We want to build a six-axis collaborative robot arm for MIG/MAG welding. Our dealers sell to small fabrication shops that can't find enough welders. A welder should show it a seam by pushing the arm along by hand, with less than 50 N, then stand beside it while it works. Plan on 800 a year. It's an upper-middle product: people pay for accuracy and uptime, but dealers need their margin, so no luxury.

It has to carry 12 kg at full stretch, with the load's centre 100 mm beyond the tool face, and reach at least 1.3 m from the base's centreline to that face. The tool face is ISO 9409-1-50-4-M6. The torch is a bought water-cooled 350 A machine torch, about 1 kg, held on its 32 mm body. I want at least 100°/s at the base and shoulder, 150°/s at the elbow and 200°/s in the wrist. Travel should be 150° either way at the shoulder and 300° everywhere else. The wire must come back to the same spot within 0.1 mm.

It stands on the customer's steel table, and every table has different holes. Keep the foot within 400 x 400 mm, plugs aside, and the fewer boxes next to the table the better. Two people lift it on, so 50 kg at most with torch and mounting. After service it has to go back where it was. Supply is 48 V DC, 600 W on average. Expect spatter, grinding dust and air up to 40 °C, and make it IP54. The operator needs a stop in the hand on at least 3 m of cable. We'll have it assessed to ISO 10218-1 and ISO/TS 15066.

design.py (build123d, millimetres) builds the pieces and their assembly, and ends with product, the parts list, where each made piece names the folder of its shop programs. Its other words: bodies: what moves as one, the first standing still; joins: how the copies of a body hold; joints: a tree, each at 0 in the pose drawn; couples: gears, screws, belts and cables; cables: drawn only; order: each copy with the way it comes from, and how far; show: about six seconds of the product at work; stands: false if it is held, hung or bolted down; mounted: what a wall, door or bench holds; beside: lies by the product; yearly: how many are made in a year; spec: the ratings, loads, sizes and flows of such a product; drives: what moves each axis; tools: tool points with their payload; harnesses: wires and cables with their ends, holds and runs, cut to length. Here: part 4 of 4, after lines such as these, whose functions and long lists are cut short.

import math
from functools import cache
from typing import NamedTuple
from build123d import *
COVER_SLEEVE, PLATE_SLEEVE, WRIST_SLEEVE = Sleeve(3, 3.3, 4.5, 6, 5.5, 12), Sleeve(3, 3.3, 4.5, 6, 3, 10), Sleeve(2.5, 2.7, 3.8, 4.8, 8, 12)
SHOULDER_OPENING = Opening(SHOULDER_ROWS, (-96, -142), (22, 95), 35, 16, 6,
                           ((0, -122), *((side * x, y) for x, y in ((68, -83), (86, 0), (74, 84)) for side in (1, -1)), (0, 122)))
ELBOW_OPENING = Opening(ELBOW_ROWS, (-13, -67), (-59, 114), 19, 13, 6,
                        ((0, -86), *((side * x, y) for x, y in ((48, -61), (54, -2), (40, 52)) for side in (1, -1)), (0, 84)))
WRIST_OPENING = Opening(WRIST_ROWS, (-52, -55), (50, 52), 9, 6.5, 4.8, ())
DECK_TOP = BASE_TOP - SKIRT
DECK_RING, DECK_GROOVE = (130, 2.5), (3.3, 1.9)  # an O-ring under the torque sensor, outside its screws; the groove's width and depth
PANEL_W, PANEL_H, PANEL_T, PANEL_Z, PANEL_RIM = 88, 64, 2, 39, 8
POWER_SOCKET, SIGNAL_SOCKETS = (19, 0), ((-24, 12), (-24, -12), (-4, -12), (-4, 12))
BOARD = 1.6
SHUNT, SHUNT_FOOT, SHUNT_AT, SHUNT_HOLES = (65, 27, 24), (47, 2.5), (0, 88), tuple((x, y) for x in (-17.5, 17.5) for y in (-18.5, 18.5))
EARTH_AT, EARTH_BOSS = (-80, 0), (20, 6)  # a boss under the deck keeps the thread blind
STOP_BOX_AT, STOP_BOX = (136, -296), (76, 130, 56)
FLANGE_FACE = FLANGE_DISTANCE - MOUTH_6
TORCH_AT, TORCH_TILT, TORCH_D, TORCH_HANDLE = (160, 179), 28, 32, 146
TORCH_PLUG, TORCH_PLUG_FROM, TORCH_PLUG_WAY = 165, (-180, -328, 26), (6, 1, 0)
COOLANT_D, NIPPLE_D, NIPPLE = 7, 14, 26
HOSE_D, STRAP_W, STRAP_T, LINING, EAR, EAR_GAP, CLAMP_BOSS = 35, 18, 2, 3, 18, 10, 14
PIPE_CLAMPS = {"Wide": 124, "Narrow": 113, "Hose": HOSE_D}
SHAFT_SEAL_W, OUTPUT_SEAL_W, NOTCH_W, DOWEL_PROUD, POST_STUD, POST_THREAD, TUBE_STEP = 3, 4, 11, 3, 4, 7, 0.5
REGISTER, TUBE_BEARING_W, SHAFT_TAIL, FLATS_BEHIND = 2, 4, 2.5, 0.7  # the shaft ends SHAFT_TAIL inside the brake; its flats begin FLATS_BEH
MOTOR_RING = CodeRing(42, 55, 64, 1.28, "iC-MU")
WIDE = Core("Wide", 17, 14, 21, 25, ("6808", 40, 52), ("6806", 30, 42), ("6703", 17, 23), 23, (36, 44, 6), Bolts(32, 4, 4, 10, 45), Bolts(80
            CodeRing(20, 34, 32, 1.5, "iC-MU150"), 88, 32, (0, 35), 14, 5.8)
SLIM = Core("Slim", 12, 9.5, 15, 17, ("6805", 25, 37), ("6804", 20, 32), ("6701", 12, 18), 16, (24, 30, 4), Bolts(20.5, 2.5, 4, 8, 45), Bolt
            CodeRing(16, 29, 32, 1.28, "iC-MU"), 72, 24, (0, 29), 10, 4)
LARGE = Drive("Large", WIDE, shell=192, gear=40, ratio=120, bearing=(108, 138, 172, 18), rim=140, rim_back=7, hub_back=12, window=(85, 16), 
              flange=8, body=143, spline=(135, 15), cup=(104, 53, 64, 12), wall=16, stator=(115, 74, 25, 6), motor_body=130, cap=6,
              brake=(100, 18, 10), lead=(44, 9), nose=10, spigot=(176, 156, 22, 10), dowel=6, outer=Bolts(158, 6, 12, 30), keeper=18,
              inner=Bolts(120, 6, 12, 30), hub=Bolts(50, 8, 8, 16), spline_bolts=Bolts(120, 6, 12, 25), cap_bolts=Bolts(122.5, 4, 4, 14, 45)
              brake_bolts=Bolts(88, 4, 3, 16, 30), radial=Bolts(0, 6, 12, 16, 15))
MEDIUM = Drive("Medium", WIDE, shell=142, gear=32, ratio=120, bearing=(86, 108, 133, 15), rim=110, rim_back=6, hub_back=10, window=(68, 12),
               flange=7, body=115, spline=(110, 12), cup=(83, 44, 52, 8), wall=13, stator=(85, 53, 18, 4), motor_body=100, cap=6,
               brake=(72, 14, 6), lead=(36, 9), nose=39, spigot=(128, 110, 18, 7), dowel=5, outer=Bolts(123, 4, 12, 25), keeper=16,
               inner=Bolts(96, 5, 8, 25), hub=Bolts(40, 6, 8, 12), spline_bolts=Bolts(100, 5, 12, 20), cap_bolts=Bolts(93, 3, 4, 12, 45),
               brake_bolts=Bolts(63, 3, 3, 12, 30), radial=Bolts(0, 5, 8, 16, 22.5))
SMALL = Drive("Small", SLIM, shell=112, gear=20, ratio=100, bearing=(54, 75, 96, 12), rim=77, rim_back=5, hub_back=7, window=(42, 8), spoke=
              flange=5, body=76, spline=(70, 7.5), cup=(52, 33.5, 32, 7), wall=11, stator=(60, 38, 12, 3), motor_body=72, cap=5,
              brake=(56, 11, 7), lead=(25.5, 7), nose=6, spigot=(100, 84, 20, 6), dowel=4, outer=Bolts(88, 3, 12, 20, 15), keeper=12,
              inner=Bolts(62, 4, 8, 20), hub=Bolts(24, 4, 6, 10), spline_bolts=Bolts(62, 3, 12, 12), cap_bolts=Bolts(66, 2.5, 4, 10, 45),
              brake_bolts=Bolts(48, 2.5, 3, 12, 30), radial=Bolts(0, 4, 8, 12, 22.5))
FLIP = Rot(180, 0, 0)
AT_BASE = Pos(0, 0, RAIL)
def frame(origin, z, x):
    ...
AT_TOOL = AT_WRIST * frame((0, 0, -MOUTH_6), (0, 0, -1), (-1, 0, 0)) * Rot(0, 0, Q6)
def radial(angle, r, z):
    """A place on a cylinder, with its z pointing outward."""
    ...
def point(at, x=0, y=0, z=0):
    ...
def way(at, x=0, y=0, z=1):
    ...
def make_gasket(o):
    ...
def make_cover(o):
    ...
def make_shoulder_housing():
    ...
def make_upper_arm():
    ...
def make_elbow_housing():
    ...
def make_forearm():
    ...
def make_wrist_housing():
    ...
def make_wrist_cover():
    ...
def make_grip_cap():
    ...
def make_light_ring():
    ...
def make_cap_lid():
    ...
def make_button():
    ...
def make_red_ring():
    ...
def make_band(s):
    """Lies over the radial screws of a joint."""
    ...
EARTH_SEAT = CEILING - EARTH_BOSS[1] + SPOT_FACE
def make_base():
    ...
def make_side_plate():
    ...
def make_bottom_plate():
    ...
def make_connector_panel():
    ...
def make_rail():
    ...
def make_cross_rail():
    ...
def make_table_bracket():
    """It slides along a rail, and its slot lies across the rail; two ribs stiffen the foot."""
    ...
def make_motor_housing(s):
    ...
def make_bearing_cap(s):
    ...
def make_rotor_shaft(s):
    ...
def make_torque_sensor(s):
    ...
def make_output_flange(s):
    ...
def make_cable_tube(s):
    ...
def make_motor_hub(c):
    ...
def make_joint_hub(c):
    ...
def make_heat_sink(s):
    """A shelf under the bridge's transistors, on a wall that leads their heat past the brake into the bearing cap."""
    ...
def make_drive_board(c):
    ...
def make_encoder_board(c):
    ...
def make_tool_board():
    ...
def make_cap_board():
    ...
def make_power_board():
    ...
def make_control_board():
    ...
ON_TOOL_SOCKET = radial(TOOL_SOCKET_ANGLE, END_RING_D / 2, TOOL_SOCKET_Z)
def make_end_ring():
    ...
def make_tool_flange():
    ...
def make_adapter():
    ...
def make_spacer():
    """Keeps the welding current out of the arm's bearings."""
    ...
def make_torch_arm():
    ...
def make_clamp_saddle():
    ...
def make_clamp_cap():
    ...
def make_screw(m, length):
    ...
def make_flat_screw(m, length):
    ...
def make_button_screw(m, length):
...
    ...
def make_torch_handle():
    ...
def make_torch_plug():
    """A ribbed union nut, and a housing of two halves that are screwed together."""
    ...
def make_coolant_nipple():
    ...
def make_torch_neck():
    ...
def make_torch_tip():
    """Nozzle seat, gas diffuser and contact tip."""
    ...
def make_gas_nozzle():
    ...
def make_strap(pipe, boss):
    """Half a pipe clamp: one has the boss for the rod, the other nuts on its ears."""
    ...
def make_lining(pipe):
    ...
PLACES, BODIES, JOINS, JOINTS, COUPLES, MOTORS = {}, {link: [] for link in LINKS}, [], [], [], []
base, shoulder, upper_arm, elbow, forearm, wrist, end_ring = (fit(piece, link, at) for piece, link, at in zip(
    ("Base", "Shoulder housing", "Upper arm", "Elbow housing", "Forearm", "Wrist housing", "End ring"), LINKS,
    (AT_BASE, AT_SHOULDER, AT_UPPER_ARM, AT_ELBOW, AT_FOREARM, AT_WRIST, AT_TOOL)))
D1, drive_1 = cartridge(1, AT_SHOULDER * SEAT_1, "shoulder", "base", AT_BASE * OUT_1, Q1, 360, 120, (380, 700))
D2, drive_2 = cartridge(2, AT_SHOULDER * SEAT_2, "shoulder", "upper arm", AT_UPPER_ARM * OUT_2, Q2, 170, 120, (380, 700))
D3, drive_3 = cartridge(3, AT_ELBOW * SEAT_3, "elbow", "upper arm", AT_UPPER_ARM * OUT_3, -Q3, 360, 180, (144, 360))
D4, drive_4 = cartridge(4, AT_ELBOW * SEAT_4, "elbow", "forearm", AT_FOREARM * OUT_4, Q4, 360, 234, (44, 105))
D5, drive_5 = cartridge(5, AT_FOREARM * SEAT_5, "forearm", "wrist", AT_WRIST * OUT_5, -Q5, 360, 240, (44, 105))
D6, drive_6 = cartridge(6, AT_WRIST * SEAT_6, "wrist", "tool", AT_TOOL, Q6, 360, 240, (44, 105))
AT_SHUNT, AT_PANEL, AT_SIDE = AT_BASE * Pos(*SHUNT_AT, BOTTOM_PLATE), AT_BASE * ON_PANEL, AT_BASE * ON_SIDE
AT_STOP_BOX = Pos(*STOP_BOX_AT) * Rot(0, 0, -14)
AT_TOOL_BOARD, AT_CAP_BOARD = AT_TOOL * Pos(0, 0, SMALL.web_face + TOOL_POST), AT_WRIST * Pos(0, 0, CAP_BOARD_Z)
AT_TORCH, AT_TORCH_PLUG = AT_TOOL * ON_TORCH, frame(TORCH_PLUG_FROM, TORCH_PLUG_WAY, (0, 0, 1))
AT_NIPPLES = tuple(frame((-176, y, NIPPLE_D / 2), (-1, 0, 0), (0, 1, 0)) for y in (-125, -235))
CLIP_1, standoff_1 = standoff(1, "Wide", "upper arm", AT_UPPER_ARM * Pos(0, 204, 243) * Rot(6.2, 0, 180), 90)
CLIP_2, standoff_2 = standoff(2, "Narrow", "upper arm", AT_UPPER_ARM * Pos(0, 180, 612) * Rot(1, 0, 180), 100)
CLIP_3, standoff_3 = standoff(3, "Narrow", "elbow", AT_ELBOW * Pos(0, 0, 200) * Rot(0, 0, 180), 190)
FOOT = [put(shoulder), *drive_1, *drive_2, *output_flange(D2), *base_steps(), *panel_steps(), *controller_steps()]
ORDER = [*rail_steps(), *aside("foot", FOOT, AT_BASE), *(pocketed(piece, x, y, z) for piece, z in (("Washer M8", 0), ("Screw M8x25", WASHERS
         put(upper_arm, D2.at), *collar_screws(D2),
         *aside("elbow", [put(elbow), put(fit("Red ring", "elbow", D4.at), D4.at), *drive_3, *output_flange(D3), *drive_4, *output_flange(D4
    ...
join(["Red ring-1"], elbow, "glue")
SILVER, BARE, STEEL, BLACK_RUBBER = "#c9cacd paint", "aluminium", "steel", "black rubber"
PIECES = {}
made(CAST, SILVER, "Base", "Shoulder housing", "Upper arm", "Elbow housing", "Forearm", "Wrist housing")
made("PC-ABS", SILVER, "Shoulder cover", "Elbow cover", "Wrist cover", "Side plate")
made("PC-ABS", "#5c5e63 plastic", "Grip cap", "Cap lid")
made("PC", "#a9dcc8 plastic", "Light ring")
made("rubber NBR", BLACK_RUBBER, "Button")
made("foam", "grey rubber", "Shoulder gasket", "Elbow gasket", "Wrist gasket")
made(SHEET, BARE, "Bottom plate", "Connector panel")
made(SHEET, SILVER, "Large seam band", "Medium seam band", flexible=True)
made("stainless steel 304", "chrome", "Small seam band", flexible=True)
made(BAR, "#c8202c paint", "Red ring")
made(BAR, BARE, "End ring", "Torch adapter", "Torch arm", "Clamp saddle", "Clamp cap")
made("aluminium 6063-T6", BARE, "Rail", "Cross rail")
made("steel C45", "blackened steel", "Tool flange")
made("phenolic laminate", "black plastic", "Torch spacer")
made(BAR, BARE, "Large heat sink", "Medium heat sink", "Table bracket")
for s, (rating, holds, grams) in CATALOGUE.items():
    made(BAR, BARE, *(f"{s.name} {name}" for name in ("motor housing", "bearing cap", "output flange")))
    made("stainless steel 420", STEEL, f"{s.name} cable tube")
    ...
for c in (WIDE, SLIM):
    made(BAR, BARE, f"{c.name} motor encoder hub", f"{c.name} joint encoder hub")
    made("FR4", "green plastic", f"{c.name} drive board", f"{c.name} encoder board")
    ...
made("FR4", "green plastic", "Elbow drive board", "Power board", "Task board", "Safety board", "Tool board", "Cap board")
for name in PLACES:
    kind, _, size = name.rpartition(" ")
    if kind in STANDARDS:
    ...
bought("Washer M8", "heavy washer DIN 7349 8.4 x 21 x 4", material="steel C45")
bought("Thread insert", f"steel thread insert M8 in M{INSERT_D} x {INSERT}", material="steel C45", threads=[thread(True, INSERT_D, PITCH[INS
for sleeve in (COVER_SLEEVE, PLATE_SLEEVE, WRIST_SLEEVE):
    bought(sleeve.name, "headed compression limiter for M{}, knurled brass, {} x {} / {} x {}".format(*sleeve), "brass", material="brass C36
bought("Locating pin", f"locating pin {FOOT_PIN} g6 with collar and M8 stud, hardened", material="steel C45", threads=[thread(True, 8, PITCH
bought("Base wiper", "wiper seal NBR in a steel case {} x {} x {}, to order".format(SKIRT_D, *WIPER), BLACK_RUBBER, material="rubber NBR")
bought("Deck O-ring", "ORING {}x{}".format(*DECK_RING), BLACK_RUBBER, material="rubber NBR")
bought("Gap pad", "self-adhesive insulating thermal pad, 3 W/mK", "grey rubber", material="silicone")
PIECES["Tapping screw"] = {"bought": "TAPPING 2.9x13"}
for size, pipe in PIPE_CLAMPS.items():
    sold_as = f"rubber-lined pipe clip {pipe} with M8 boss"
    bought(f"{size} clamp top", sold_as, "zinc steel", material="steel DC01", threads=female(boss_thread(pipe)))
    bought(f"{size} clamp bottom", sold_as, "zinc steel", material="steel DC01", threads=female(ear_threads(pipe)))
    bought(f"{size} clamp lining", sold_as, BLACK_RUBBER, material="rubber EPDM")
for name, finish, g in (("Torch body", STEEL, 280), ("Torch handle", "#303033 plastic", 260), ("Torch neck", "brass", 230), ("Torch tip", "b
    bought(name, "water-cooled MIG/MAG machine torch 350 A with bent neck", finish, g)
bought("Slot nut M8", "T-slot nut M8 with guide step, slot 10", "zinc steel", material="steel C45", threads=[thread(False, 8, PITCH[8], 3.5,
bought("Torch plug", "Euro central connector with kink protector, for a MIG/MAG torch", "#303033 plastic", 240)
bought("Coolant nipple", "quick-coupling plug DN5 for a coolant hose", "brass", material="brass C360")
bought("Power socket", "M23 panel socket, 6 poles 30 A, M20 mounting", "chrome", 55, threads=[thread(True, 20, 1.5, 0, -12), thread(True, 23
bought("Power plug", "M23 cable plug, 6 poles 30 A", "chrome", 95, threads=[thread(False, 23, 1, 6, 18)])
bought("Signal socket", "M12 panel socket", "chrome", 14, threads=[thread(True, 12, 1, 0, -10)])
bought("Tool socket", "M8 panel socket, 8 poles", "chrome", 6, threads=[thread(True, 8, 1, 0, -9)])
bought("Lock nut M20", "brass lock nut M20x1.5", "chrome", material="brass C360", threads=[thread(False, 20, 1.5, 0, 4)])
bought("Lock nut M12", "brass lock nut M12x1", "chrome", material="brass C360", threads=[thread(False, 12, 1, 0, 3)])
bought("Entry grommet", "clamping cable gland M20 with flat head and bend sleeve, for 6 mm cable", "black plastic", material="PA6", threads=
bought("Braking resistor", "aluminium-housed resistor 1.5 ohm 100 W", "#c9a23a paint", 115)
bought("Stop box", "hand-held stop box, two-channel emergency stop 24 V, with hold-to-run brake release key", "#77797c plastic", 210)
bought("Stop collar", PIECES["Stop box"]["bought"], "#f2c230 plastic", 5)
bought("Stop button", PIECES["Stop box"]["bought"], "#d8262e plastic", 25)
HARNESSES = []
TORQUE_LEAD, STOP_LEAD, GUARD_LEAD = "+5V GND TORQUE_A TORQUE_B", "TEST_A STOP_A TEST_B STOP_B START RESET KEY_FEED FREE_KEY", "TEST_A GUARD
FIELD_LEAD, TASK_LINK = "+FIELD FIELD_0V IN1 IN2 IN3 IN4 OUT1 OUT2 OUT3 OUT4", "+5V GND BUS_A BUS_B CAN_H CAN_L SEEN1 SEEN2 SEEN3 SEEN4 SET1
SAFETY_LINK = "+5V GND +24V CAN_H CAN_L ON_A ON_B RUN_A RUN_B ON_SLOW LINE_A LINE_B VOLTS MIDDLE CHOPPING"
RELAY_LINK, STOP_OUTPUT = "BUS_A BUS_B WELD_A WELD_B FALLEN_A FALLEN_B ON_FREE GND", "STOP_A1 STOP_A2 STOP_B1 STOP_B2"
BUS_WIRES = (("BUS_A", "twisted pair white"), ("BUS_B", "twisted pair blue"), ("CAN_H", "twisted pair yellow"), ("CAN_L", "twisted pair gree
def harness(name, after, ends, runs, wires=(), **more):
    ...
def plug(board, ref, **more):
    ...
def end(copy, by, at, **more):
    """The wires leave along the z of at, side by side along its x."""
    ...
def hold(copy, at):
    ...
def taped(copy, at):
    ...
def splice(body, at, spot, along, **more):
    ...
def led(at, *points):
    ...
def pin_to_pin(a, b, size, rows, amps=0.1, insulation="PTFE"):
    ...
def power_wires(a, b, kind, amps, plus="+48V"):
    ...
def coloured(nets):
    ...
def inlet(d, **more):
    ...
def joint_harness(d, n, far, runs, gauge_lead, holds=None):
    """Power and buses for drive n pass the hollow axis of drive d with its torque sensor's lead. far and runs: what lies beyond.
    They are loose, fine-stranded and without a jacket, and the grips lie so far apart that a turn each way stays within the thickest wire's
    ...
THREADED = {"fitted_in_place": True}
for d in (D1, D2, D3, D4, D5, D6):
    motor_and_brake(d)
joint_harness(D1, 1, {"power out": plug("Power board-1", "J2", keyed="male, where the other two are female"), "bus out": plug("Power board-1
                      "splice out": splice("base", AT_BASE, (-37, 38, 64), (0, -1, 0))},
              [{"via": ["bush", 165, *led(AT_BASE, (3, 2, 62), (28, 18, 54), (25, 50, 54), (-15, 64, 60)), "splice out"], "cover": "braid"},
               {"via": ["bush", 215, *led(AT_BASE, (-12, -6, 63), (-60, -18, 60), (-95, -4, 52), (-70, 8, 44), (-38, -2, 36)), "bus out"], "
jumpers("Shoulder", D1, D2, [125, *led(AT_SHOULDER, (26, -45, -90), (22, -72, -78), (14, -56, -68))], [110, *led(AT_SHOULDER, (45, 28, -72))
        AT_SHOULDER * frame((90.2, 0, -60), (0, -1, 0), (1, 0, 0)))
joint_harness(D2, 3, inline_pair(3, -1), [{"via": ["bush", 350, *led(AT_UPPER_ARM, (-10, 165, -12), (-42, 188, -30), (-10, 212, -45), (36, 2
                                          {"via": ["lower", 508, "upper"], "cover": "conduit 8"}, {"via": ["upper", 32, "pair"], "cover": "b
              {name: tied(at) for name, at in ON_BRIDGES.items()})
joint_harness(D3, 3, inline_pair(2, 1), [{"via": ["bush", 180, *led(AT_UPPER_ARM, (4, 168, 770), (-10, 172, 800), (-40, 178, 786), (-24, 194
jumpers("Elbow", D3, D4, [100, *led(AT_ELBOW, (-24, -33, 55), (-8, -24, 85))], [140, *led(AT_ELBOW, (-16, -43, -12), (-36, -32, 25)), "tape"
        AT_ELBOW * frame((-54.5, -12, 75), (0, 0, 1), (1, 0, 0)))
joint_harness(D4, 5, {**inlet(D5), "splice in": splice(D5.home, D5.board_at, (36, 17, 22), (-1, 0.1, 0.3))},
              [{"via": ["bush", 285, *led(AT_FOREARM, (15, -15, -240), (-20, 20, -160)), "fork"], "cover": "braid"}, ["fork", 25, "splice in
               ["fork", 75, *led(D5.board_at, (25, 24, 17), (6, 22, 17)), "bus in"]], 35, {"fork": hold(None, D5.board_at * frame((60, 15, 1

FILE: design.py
joint_harness(D5, 6, {**inlet(D6, after="@drive 6"), "splice in": splice(D6.home, D6.board_at, (-8, 10, 34), (1, 0.25, 0), after="@drive 6")},
              [["bush", 98, *led(D6.board_at, (-46, 2, -14), (-39, 3, 12), (-22, 5, 31)), "splice in", 28, "power in"],
               ["bush", 105, *led(D6.board_at, (-46, 5, -14), (-38, 9, 10), (-22, 20, 22), (-5, 20, 20)), "bus in"]], 35)
AFTER_TOOL_BOARD = {"after": "Slim grommet-4"}
joint_harness(D6, 7, {name: plug("Tool board-1", ref, **THREADED, **AFTER_TOOL_BOARD) for name, ref in (("power in", "J1"), ("bus in", "J2"))},
              [["bush", 9, "board"], ["board", 36, *led(AT_TOOL_BOARD, (-12, 0, 14)), "power in"], ["board", 38, *led(AT_TOOL_BOARD, (1, -12, 14)), "bus in"]], 35,
              {"board": {**hold("Slim grommet-4", AT_TOOL_BOARD * Pos(0, 0, BOARD / 2)), **AFTER_TOOL_BOARD}})
harness("Tool socket", "Tool socket-1", {"plug": plug("Tool board-1", "J3", **THREADED), "socket": end("Tool socket-1", "lead", AT_TOOL * ON_TOOL_SOCKET * Pos(0, 0, -9) * FLIP, pitch=0.7)},
        [["plug", 45, *led(AT_TOOL_BOARD, (19, 13, 14), (11, 27, 9)), "socket"]], pin_to_pin("plug", "socket", "AWG30", coloured("TOOL_A TOOL_B IN1 IN2 +24V OUT1 OUT2 GND"), 0.5))
harness("Cap", "@drive 6", {"cap": plug("Cap board-1", "J1"), "plug": plug(D6.copies["board"], "J10")},
        [["cap", 150, *led(AT_CAP_BOARD, (5, 0, 15), (0, 0, 4), (0, 0, -16), (18, 5, -28), (22, -15, -36)), "plug"]], pin_to_pin("cap", "plug", "AWG28", coloured("+5V GND LIGHT BUTTON1 BUTTON2")))


def behind_panel(spot, depth):
    return AT_PANEL * Pos(*spot, PANEL_T - depth) * FLIP


def coil(outline, turns, pitch, z, steps=36):
    """Points of a flat coil that winds inward from an anticlockwise outline."""
    loop = Spline(*[(*p, z) for p in outline], periodic=True).edge()
    return [point(Pos(loop @ (t % 1) + Vector(0, 0, 1).cross(loop % (t % 1)) * pitch * t)) for t in (k / steps for k in range(round(turns * steps)))]


STOP_COIL = ((45, -255), (25, -325), (-25, -352), (-85, -375), (-98, -432), (-50, -472), (40, -480), (135, -474), (195, -410), (220, -320), (222, -230), (170, -183), (90, -190))
harness("Inlet", "@panel", {"socket": end("Power socket-1", "solder", behind_panel(POWER_SOCKET, 12), pitch=5), "plug": plug("Power board-1", "J1"),
                            "earth": end("Base-1", "ring M5", AT_BASE * frame((*EARTH_AT, EARTH_SEAT), (0, -1, 0), (0, 0, -1)))},
        [["socket", 215, *led(AT_BASE, (-125, -22, 48), (-72, -26, 58), (-66, -50, 42), (-106, -46, 28), (-120, -30, 20)), "plug"],
         ["socket", 150, *led(AT_BASE, (-135, -24, 52), (-105, -44, 66), (-84, -36, 72)), "earth"]],
        power_wires("socket", "plug", (1, "AWG12", "silicone"), 19.5, "SUPPLY") + [["PE", "socket.3", "earth.1", "AWG12 PTFE green-yellow"]])
harness("Braking resistor", "Power board-1", {"plug": plug("Power board-1", "J3", keyed="blue sleeve"),
                                              **{name: end("Braking resistor-1", "solder", AT_SHUNT * frame((side * SHUNT[0] / 2, 0, SHUNT[2] / 2), (side, 0, 0), (0, 1, 0))) for name, side in (("near", -1), ("far", 1))}},
        [["plug", 95, *led(AT_BASE, (-54, 50, 54), (-56, 72, 36), (-50, 86, 18)), "near"], ["plug", 185, *led(AT_BASE, (-48, 52, 54), (-30, 67, 36), (35, 67, 20), (52, 76, 16)), "far"]],
        [["CHOPPER", "plug.1", "near.1", "AWG12 PTFE blue", 8], ["DRIVES", "plug.2", "far.1", "AWG12 PTFE red", 8]])
for name, ref, y, nets in (("Task", "J4", 35, TASK_LINK), ("Safety", "J5", -39, SAFETY_LINK)):
    harness(f"{name} link", f"{name} board-1", {"lower": plug("Power board-1", ref), "upper": plug(f"{name} board-1", "J1")},
            [["lower", 65, *led(AT_BASE, (-34, y, 46), (-23, y, 56)), "upper"]], pin_to_pin("lower", "upper", "AWG28", coloured(nets)))
harness("Relay link", "Safety board-1", {"lower": plug("Power board-1", "J9"), "upper": plug("Safety board-1", "J4")},
        [["lower", 90, *led(AT_BASE, (-44, -43, 50), (-26, -39, 65), (-8, -36, 59)), "upper"]], pin_to_pin("lower", "upper", "AWG28", [*BUS_WIRES[:2], *list(coloured(RELAY_LINK))[2:]]))
for k, (name, board, ref, nets, run, tape_y) in enumerate((
        ("Ethernet", "Task board-1", "J2", "TX_P RX_P TX_N RX_N", [115, "tape", 195, *led(AT_BASE, (0, 52, 71), (48, 40, 69), (20, 24, 66))], 42),
        ("Inputs and outputs", "Power board-1", "J7", FIELD_LEAD, [205, *led(AT_BASE, (-125, 30, 30), (-95, 58, 40), (-72, 50, 58), (-78, 24, 52))], None),
        ("Guard", "Safety board-1", "J3", GUARD_LEAD, [135, "tape", 195, *led(AT_BASE, (0, -36, 71), (55, -34, 66), (30, -16, 60))], -30),
        ("Stop output", "Power board-1", "J8", STOP_OUTPUT, [195, *led(AT_BASE, (-130, 2, 56), (-100, -18, 44), (-66, -26, 42), (-62, -8, 38), (-78, 1, 36))], None)), 1):
    harness(name, "@panel", {"socket": end(f"Signal socket-{k}", "lead", behind_panel(SIGNAL_SOCKETS[k - 1], 10), pitch=0.9), "plug": plug(board, ref, keyed=f"label {k}")},
            [{"via": ["socket", *run, "plug"], "cover": "twisted"}], pin_to_pin("socket", "plug", "AWG28", coloured(nets)),
            holds={"tape": taped("Base-1", AT_BASE * frame((-68, tape_y, DECK_TOP - LARGE.web_face - 0.2), (1, 0, 0), (0, 1, 0)))} if tape_y else {})
# Uncoiled, its cable lets the stop box be held well outside the arm's reach.
harness("Stop box", "@entry", {"plug": plug("Safety board-1", "J2", **THREADED), "box": end("Stop box-1", "mould", AT_STOP_BOX * frame((0, -STOP_BOX[1] / 2 - 45, 20), (0, -1, 0), (1, 0, 0)))},
        [["plug", 220, *led(AT_BASE, (12, -54, 66), (45, -56, 68), (68, -62, 52), (45, -68, 44), (12, -76, 40), (1, -100, 38)), "entry"],
         {"via": ["entry", 4165, [0, -185, 72], [14, -212, 30], *coil(STOP_COIL, 4.1, 7, 3), [30, -385, 3], [28, -425, 9], [58, -455, 14], [100, -445, 20], "box"], "dressed": True}],
        holds={"entry": hold("Entry grommet-1", AT_SIDE * Pos(0, -3, 12))},
        cables=[{"kind": "8x0.14 grey cable", "d": 6, "from": "plug", "to": "box", "cores": [[net, str(k), str(k), colour, 0.01] for k, (net, colour) in enumerate(coloured(STOP_LEAD), 1)]}])
harness("Supply", "Power plug-1", {"plug": end("Power socket-1", "M23 6", AT_PANEL * Pos(*POWER_SOCKET, PANEL_T + 62), drawn="Power plug-1"), "supply": {"by": "open", "at": [-420, -10, 6], "out": [1, 0, 0]}},
        [["plug", 205, "supply"]], cables=[{"kind": "3x4 cable", "d": 10, "from": "plug", "to": "supply",
                                          "cores": [["GND", "1", "1", "blue", 19.5], ["SUPPLY", "2", "2", "brown", 19.5], ["PE", "3", "3", "green-yellow", 0]]}])

HOSE = [["base", point(AT_TORCH_PLUG, z=TORCH_PLUG), way(AT_TORCH_PLUG)], ["base", [78, -287, 86]], ["base", [109, -276, 193]], ["base", [97, -235, 322]], ["shoulder", [62, -168, 432]],
        ["shoulder", [39, -67, 547]], ["upper arm", [52, 70, 620]], ["upper arm", point(CLIP_1), way(CLIP_1)], ["upper arm", point(CLIP_2), way(CLIP_2)], ["upper arm", [510, 37, 1070]],
        ["elbow", [701, -58, 1128]], ["elbow", point(CLIP_3), way(CLIP_3)], ["elbow", [914, -154, 965]], ["elbow", [909, -90, 850]], ["elbow", [845, -60, 749]],
        ["forearm", [793, -104, 677]], ["wrist", [780, -212, 609]], ["tool", point(AT_TORCH, z=-TORCH_HANDLE), way(AT_TORCH)]]
COOLANT_LOOPS = ((50, ((-128, -350, 42), (-125, -345, 58), (-97, -300, 46), (-62, -225, 40), (-76, -198, 39), (-128, -178, 33))),
                 (100, ((-70, -350, 34), (-36, -345, 42), (2, -300, 48), (-6, -268, 44), (-85, -262, 26))))
COOLANT_HOSES = [[["base", point(AT_TORCH_PLUG * radial(angle, 18, 80))], *(["base", list(p)] for p in loop), ["base", point(at), way(at)]] for (angle, loop), at in zip(COOLANT_LOOPS, AT_NIPPLES)]


def placed(name, piece):
    return [at * piece for at in PLACES[name]]


if __name__ == "__main__":
    assembly = Compound(children=[
        *placed("Base", make_base()),  # Base
        *placed("Shoulder housing", make_shoulder_housing()),  # Shoulder housing
        *placed("Upper arm", make_upper_arm()),  # Upper arm
        *placed("Elbow housing", make_elbow_housing()),  # Elbow housing
        *placed("Forearm", make_forearm()),  # Forearm
        *placed("Wrist housing", make_wrist_housing()),  # Wrist housing
        *placed("End ring", make_end_ring()),  # End ring
        *placed("Large motor housing", make_motor_housing(LARGE)),  # Large motor housing
        *placed("Large stator", make_stator(LARGE)),  # Large stator
        *placed("Large bearing cap", make_bearing_cap(LARGE)),  # Large bearing cap
        *placed("Large rotor shaft", make_rotor_shaft(LARGE)),  # Large rotor shaft
        *placed("Large rotor", make_rotor(LARGE)),  # Large rotor
        *placed("Large wave generator", make_wave_generator(LARGE)),  # Large wave generator
        *placed("Large brake disc", make_brake_disc(LARGE)),  # Large brake disc
        *placed("Large circular spline", make_circular_spline(LARGE)),  # Large circular spline
        *placed("Large roller bearing outer", make_roller_outer(LARGE)),  # Large roller bearing outer
        *placed("Large brake", make_brake(LARGE)),  # Large brake
        *placed("Large flexspline", make_flexspline(LARGE)),  # Large flexspline
        *placed("Large roller bearing inner", make_roller_inner(LARGE)),  # Large roller bearing inner
        *placed("Large torque sensor", make_torque_sensor(LARGE)),  # Large torque sensor
        *placed("Large gauge ring", make_gauge_ring(LARGE)),  # Large gauge ring
        *placed("Large cable tube", make_cable_tube(LARGE)),  # Large cable tube
        *placed("Bearing 6808 outer", make_outer_ring(WIDE.front)),  # Bearing 6808 outer
        *placed("Bearing 6808 inner", make_inner_ring(WIDE.front)),  # Bearing 6808 inner
        *placed("Bearing 6806 outer", make_outer_ring(WIDE.rear)),  # Bearing 6806 outer
        *placed("Bearing 6806 inner", make_inner_ring(WIDE.rear)),  # Bearing 6806 inner
        *placed("Wide shaft seal", make_lip_seal(WIDE.seal_track, WIDE.front[2] - 4, SHAFT_SEAL_W)),  # Wide shaft seal
        *placed("Large output seal", make_lip_seal(LARGE.rim, LARGE.mouth, OUTPUT_SEAL_W)),  # Large output seal
        *placed("Wide motor encoder hub", make_motor_hub(WIDE)),  # Wide motor encoder hub
        *placed("Wide motor code ring", make_code_ring(MOTOR_RING)),  # Wide motor code ring
        *placed("Wide joint encoder hub", make_joint_hub(WIDE)),  # Wide joint encoder hub
        *placed("Wide joint code ring", make_code_ring(WIDE.joint_ring)),  # Wide joint code ring
        *placed("Wide encoder board", make_encoder_board(WIDE)),  # Wide encoder board
        *placed("Wide drive board", make_drive_board(WIDE)),  # Wide drive board
        *placed("Elbow drive board", make_drive_board(WIDE)),  # Elbow drive board
        *placed("Wide grommet", make_grommet(WIDE.grommet, WIDE.bundle, BOARD)),  # Wide grommet
        *placed("Wide cable bush", make_tube_bush(LARGE)),  # Wide cable bush
        *placed("Wide lead bush", make_lead_bush(LARGE)),  # Wide lead bush
        *placed("Large friction shim", make_friction_shim(LARGE)),  # Large friction shim
        *placed("Medium motor housing", make_motor_housing(MEDIUM)),  # Medium motor housing
        *placed("Medium stator", make_stator(MEDIUM)),  # Medium stator
        *placed("Medium bearing cap", make_bearing_cap(MEDIUM)),  # Medium bearing cap
        *placed("Medium rotor shaft", make_rotor_shaft(MEDIUM)),  # Medium rotor shaft
        *placed("Medium rotor", make_rotor(MEDIUM)),  # Medium rotor
        *placed("Medium wave generator", make_wave_generator(MEDIUM)),  # Medium wave generator
        *placed("Medium brake disc", make_brake_disc(MEDIUM)),  # Medium brake disc
        *placed("Medium circular spline", make_circular_spline(MEDIUM)),  # Medium circular spline
        *placed("Medium roller bearing outer", make_roller_outer(MEDIUM)),  # Medium roller bearing outer
        *placed("Medium brake", make_brake(MEDIUM)),  # Medium brake
        *placed("Medium flexspline", make_flexspline(MEDIUM)),  # Medium flexspline
        *placed("Medium roller bearing inner", make_roller_inner(MEDIUM)),  # Medium roller bearing inner
        *placed("Medium torque sensor", make_torque_sensor(MEDIUM)),  # Medium torque sensor
        *placed("Medium gauge ring", make_gauge_ring(MEDIUM)),  # Medium gauge ring
        *placed("Medium cable tube", make_cable_tube(MEDIUM)),  # Medium cable tube
        *placed("Medium output seal", make_lip_seal(MEDIUM.rim, MEDIUM.mouth, OUTPUT_SEAL_W)),  # Medium output seal
        *placed("Medium friction shim", make_friction_shim(MEDIUM)),  # Medium friction shim
        *placed("Small motor housing", make_motor_housing(SMALL)),  # Small motor housing
        *placed("Small stator", make_stator(SMALL)),  # Small stator
        *placed("Small bearing cap", make_bearing_cap(SMALL)),  # Small bearing cap
        *placed("Small rotor shaft", make_rotor_shaft(SMALL)),  # Small rotor shaft
        *placed("Small rotor", make_rotor(SMALL)),  # Small rotor
        *placed("Small wave generator", make_wave_generator(SMALL)),  # Small wave generator
        *placed("Small brake disc", make_brake_disc(SMALL)),  # Small brake disc
        *placed("Small circular spline", make_circular_spline(SMALL)),  # Small circular spline
        *placed("Small roller bearing outer", make_roller_outer(SMALL)),  # Small roller bearing outer
        *placed("Small brake", make_brake(SMALL)),  # Small brake
        *placed("Small flexspline", make_flexspline(SMALL)),  # Small flexspline
        *placed("Small roller bearing inner", make_roller_inner(SMALL)),  # Small roller bearing inner
        *placed("Small torque sensor", make_torque_sensor(SMALL)),  # Small torque sensor
        *placed("Small gauge ring", make_gauge_ring(SMALL)),  # Small gauge ring
        *placed("Small cable tube", make_cable_tube(SMALL)),  # Small cable tube
        *placed("Bearing 6805 outer", make_outer_ring(SLIM.front)),  # Bearing 6805 outer
        *placed("Bearing 6805 inner", make_inner_ring(SLIM.front)),  # Bearing 6805 inner
        *placed("Bearing 6804 outer", make_outer_ring(SLIM.rear)),  # Bearing 6804 outer
        *placed("Bearing 6804 inner", make_inner_ring(SLIM.rear)),  # Bearing 6804 inner
        *placed("Slim shaft seal", make_lip_seal(SLIM.seal_track, SLIM.front[2] - 4, SHAFT_SEAL_W)),  # Slim shaft seal
        *placed("Small output seal", make_lip_seal(SMALL.rim, SMALL.mouth, OUTPUT_SEAL_W)),  # Small output seal
        *placed("Slim motor encoder hub", make_motor_hub(SLIM)),  # Slim motor encoder hub
        *placed("Slim motor code ring", make_code_ring(MOTOR_RING)),  # Slim motor code ring
        *placed("Slim joint encoder hub", make_joint_hub(SLIM)),  # Slim joint encoder hub
        *placed("Slim joint code ring", make_code_ring(SLIM.joint_ring)),  # Slim joint code ring
        *placed("Slim encoder board", make_encoder_board(SLIM)),  # Slim encoder board
        *placed("Slim drive board", make_drive_board(SLIM)),  # Slim drive board
        *placed("Slim grommet", make_grommet(SLIM.grommet, SLIM.bundle, BOARD)),  # Slim grommet
        *placed("Slim cable bush", make_tube_bush(SMALL)),  # Slim cable bush
        *placed("Slim lead bush", make_lead_bush(SMALL)),  # Slim lead bush
        *placed("Small friction shim", make_friction_shim(SMALL)),  # Small friction shim
        *placed("Long cable bush", make_tube_bush(MEDIUM)),  # Long cable bush
        *placed("Gap pad", make_gap_pad()),  # Gap pad
        *placed("Large heat sink", make_heat_sink(LARGE)),  # Large heat sink
        *placed("Medium heat sink", make_heat_sink(MEDIUM)),  # Medium heat sink
        *placed("Large window potting", make_window_potting(LARGE)),  # Large window potting
        *placed("Medium window potting", make_window_potting(MEDIUM)),  # Medium window potting
        *placed("Small window potting", make_window_potting(SMALL)),  # Small window potting
        *placed("Wide brake hub", make_brake_hub(LARGE)),  # Wide brake hub
        *placed("Wide tube seal", make_lip_seal(WIDE.tube, WIDE.tube_seal, SHAFT_SEAL_W)),  # Wide tube seal
        *placed("Bearing 6703 outer", make_outer_ring(WIDE.tube_bearing, TUBE_BEARING_W, 2)),  # Bearing 6703 outer
        *placed("Bearing 6703 inner", make_inner_ring(WIDE.tube_bearing, TUBE_BEARING_W, 2)),  # Bearing 6703 inner
        *placed("Slim brake hub", make_brake_hub(SMALL)),  # Slim brake hub
        *placed("Slim tube seal", make_lip_seal(SLIM.tube, SLIM.tube_seal, SHAFT_SEAL_W)),  # Slim tube seal
        *placed("Bearing 6701 outer", make_outer_ring(SLIM.tube_bearing, TUBE_BEARING_W, 2)),  # Bearing 6701 outer
        *placed("Bearing 6701 inner", make_inner_ring(SLIM.tube_bearing, TUBE_BEARING_W, 2)),  # Bearing 6701 inner
        *placed("Wide clamp top", make_strap(PIPE_CLAMPS["Wide"], boss=True)),  # Wide clamp top
        *placed("Wide clamp lining", make_lining(PIPE_CLAMPS["Wide"])),  # Wide clamp lining
        *placed("Wide clamp bottom", make_strap(PIPE_CLAMPS["Wide"], boss=False)),  # Wide clamp bottom
        *placed("Hose clamp top", make_strap(PIPE_CLAMPS["Hose"], boss=True)),  # Hose clamp top
        *placed("Hose clamp lining", make_lining(PIPE_CLAMPS["Hose"])),  # Hose clamp lining
        *placed("Hose clamp bottom", make_strap(PIPE_CLAMPS["Hose"], boss=False)),  # Hose clamp bottom
        *placed("Narrow clamp top", make_strap(PIPE_CLAMPS["Narrow"], boss=True)),  # Narrow clamp top
        *placed("Narrow clamp lining", make_lining(PIPE_CLAMPS["Narrow"])),  # Narrow clamp lining
        *placed("Narrow clamp bottom", make_strap(PIPE_CLAMPS["Narrow"], boss=False)),  # Narrow clamp bottom
        *placed("Large output flange", make_output_flange(LARGE)),  # Large output flange
        *placed("Power socket", make_panel_socket(20, 25, 23, 18, 12)),  # Power socket
        *placed("Signal socket", make_panel_socket(12, 15, 13, 13, 10)),  # Signal socket
        *placed("Side plate", make_side_plate()),  # Side plate
        *placed("Entry grommet", make_entry_grommet()),  # Entry grommet
        *placed("Connector panel", make_connector_panel()),  # Connector panel
        *placed("Bottom plate", make_bottom_plate()),  # Bottom plate
        *placed("Braking resistor", make_shunt()),  # Braking resistor
        *placed("Power board", make_power_board()),  # Power board
        *placed("Task board", make_control_board()),  # Task board
        *placed("Safety board", make_control_board()),  # Safety board
        *placed("Rail", make_rail()),  # Rail
        *placed("Slot nut M8", make_slot_nut()),  # Slot nut M8
        *placed("Locating pin", make_locating_pin()),  # Locating pin
        *placed("Base wiper", make_wiper()),  # Base wiper
        *placed("Deck O-ring", make_o_ring(*DECK_RING)),  # Deck O-ring
        *placed("Cross rail", make_cross_rail()),  # Cross rail
        *placed("Table bracket", make_table_bracket()),  # Table bracket
        *placed("Large seam band", make_band(LARGE)),  # Large seam band
        *placed("Red ring", make_red_ring()),  # Red ring
        *placed("Medium output flange", make_output_flange(MEDIUM)),  # Medium output flange
        *placed("Small output flange", make_output_flange(SMALL)),  # Small output flange
        *placed("Medium seam band", make_band(MEDIUM)),  # Medium seam band
        *placed("Small seam band", make_band(SMALL)),  # Small seam band
        *placed("Tool board", make_tool_board()),  # Tool board
        *placed("Tool socket", make_panel_socket(8, 11, 9, 9, 9)),  # Tool socket
        *placed("Tool flange", make_tool_flange()),  # Tool flange
        *placed("Shoulder gasket", make_gasket(SHOULDER_OPENING)),  # Shoulder gasket
        *placed("Shoulder cover", make_cover(SHOULDER_OPENING)),  # Shoulder cover
        *placed("Elbow gasket", make_gasket(ELBOW_OPENING)),  # Elbow gasket
        *placed("Elbow cover", make_cover(ELBOW_OPENING)),  # Elbow cover
        *placed("Wrist cover", make_wrist_cover()),  # Wrist cover
        *placed("Grip cap", make_grip_cap()),  # Grip cap
        *placed("Light ring", make_light_ring()),  # Light ring
        *placed("Cap lid", make_cap_lid()),  # Cap lid
        *placed("Button", make_button()),  # Button
        *placed("Cap board", make_cap_board()),  # Cap board
        *placed("Wrist gasket", make_gasket(WRIST_OPENING)),  # Wrist gasket
        *placed("Clamp saddle", make_clamp_saddle()),  # Clamp saddle
        *placed("Clamp cap", make_clamp_cap()),  # Clamp cap
        *placed("Torch body", make_torch_body()),  # Torch body
        *placed("Torch handle", make_torch_handle()),  # Torch handle
        *placed("Torch neck", make_torch_neck()),  # Torch neck
        *placed("Torch tip", make_torch_tip()),  # Torch tip
        *placed("Gas nozzle", make_gas_nozzle()),  # Gas nozzle
        *placed("Torch adapter", make_adapter()),  # Torch adapter
        *placed("Torch spacer", make_spacer()),  # Torch spacer
        *placed("Torch arm", make_torch_arm()),  # Torch arm
        *placed("Torch plug", make_torch_plug()),  # Torch plug

        *placed("Coolant nipple", make_coolant_nipple()),  # Coolant nipple
        *placed("Power plug", make_power_plug()),  # Power plug
        *placed("Stop box", make_stop_box()),  # Stop box
        *placed("Stop collar", make_stop_collar()),  # Stop collar
        *placed("Stop button", make_stop_button()),  # Stop button
        *placed("Board spacer M2.5", make_board_spacer(2.5)),  # Board spacer M2.5
        *placed("Board spacer M3", make_board_spacer(3)),  # Board spacer M3
        *placed("Button screw M3x8", make_button_screw(3, 8)),  # Button screw M3x8
        *placed("Button screw M3x10", make_button_screw(3, 10)),  # Button screw M3x10
        *placed("Button screw M3x30", make_button_screw(3, 30)),  # Button screw M3x30
        *placed("Button screw M3x35", make_button_screw(3, 35)),  # Button screw M3x35
        *placed("Button screw M5x10", make_button_screw(5, 10)),  # Button screw M5x10
        *placed("Button screw M5x20", make_button_screw(5, 20)),  # Button screw M5x20
        *placed("Cover sleeve M2.5x8", make_sleeve(WRIST_SLEEVE)),  # Cover sleeve M2.5x8
        *placed("Cover sleeve M3x3", make_sleeve(PLATE_SLEEVE)),  # Cover sleeve M3x3
        *placed("Cover sleeve M3x5.5", make_sleeve(COVER_SLEEVE)),  # Cover sleeve M3x5.5
        *placed("Dowel 4x10", make_dowel(4, 10)),  # Dowel 4x10
        *placed("Dowel 5x10", make_dowel(5, 10)),  # Dowel 5x10
        *placed("Dowel 6x10", make_dowel(6, 10)),  # Dowel 6x10
        *placed("Dowel 6x20", make_dowel(6, 20)),  # Dowel 6x20
        *placed("Flat screw M4x12", make_flat_screw(4, 12)),  # Flat screw M4x12
        *placed("Flat screw M5x16", make_flat_screw(5, 16)),  # Flat screw M5x16
        *placed("Flat screw M6x16", make_flat_screw(6, 16)),  # Flat screw M6x16
        *placed("Flat screw M6x20", make_flat_screw(6, 20)),  # Flat screw M6x20
        *placed("Lock nut M12", make_nut(12, 15, 3)),  # Lock nut M12
        *placed("Lock nut M20", make_nut(20, 24, 4)),  # Lock nut M20
        *placed("Nut M8", make_nut(8, 13, 6.8)),  # Nut M8
        *placed("Post M2.5x18", make_post(2.5, 18)),  # Post M2.5x18
        *placed("Post M3x21", make_post(3, 21)),  # Post M3x21
        *placed("Post M3x25", make_post(3, 25)),  # Post M3x25
        *placed("Post M3x8", make_post(3, 8)),  # Post M3x8
        *placed("Rod M8x100", make_rod(100)),  # Rod M8x100
        *placed("Rod M8x190", make_rod(190)),  # Rod M8x190
        *placed("Rod M8x90", make_rod(90)),  # Rod M8x90
        *placed("Screw M2.5x10", make_screw(2.5, 10)),  # Screw M2.5x10
        *placed("Screw M2.5x12", make_screw(2.5, 12)),  # Screw M2.5x12
        *placed("Screw M2.5x8", make_screw(2.5, 8)),  # Screw M2.5x8
        *placed("Screw M3x12", make_screw(3, 12)),  # Screw M3x12
        *placed("Screw M3x14", make_screw(3, 14)),  # Screw M3x14
        *placed("Screw M3x20", make_screw(3, 20)),  # Screw M3x20
        *placed("Screw M3x6", make_screw(3, 6)),  # Screw M3x6
        *placed("Screw M4x10", make_screw(4, 10)),  # Screw M4x10
        *placed("Screw M4x14", make_screw(4, 14)),  # Screw M4x14
        *placed("Screw M4x16", make_screw(4, 16)),  # Screw M4x16
        *placed("Screw M4x20", make_screw(4, 20)),  # Screw M4x20
        *placed("Screw M4x25", make_screw(4, 25)),  # Screw M4x25
        *placed("Screw M4x6", make_screw(4, 6)),  # Screw M4x6
        *placed("Screw M5x10", make_screw(5, 10)),  # Screw M5x10
        *placed("Screw M5x16", make_screw(5, 16)),  # Screw M5x16
        *placed("Screw M5x20", make_screw(5, 20)),  # Screw M5x20
        *placed("Screw M5x25", make_screw(5, 25)),  # Screw M5x25
        *placed("Screw M6x12", make_screw(6, 12)),  # Screw M6x12
        *placed("Screw M6x16", make_screw(6, 16)),  # Screw M6x16
        *placed("Screw M6x18", make_screw(6, 18)),  # Screw M6x18
        *placed("Screw M6x25", make_screw(6, 25)),  # Screw M6x25
        *placed("Screw M6x30", make_screw(6, 30)),  # Screw M6x30
        *placed("Screw M8x16", make_screw(8, 16)),  # Screw M8x16
        *placed("Screw M8x20", make_screw(8, 20)),  # Screw M8x20
        *placed("Screw M8x25", make_screw(8, 25)),  # Screw M8x25
        *placed("Screw M8x40", make_screw(8, 40)),  # Screw M8x40
        *placed("Screw M8x45", make_screw(8, 45)),  # Screw M8x45
        *placed("Tapping screw", make_tapping_screw()),  # Tapping screw
        *placed("Thread insert", make_insert()),  # Thread insert
        *placed("Washer M4", make_washer(4)),  # Washer M4
        *placed("Washer M6", make_washer(6)),  # Washer M6
        *placed("Washer M8", make_washer(8)),  # Washer M8
    ])

WELDING = (((26.8, -20.3, -12.5, 0, -7.9, 30), 1.0), ((35.2, -10.7, -33.2, -29.8, 23.7, 50), 0.6), ((24.9, -12, -36.2, -31.5, 28.3, 40), 0.6), ((14.2, -11.7, -35.3, -30.4, 31.1, 30), 0.6),
           ((4.1, -9.8, -30.5, -25.8, 31.3, 20), 0.6), ((-0.4, -6.7, 2.8, 0, -9.5, -100), 0.6), ((0, 0, 0, 0, 0, -180), 0.4), ((0, 0, 0, 0, 0, 185), 1.6), ((0, 0, 0, 0, 0, 0), 0.8))
SHOW = [{"move": {f"axis {n}": angle for n, angle in enumerate(pose, 1)}, "seconds": seconds, "steady": k in (2, 3, 4, 7)} for k, (pose, seconds) in enumerate(WELDING)]

product = {
    "name": "Collaborative welding arm, six axes, 12 kg",
    "yearly": 800,
    "pieces": PIECES,
    "bodies": BODIES,
    "joins": JOINS,
    "joints": JOINTS,
    "couples": COUPLES,
    "drives": MOTORS,
    "tools": [{"on": "Tool flange-1", "at": point(AT_TOOL, z=FLANGE_FACE), "payload_kg": 12}],
    "harnesses": HARNESSES,
    "cables": [{"d": HOSE_D, "finish": BLACK_RUBBER, "through": HOSE}, *({"d": COOLANT_D, "finish": BLACK_RUBBER, "through": hose} for hose in COOLANT_HOSES)],
    "order": ORDER,
    "show": SHOW,
    "stands": False,
    "mounted": [f"Table bracket-{k}" for k in range(1, 5)],  # their bolts belong to the table
    "beside": ["Stop box-1"],
    "spec": {"grams": 49000, "volts": 48, "watts": 600, "ip": 54, "mates": [["Tool flange-1", "PCD 50"]]},
}
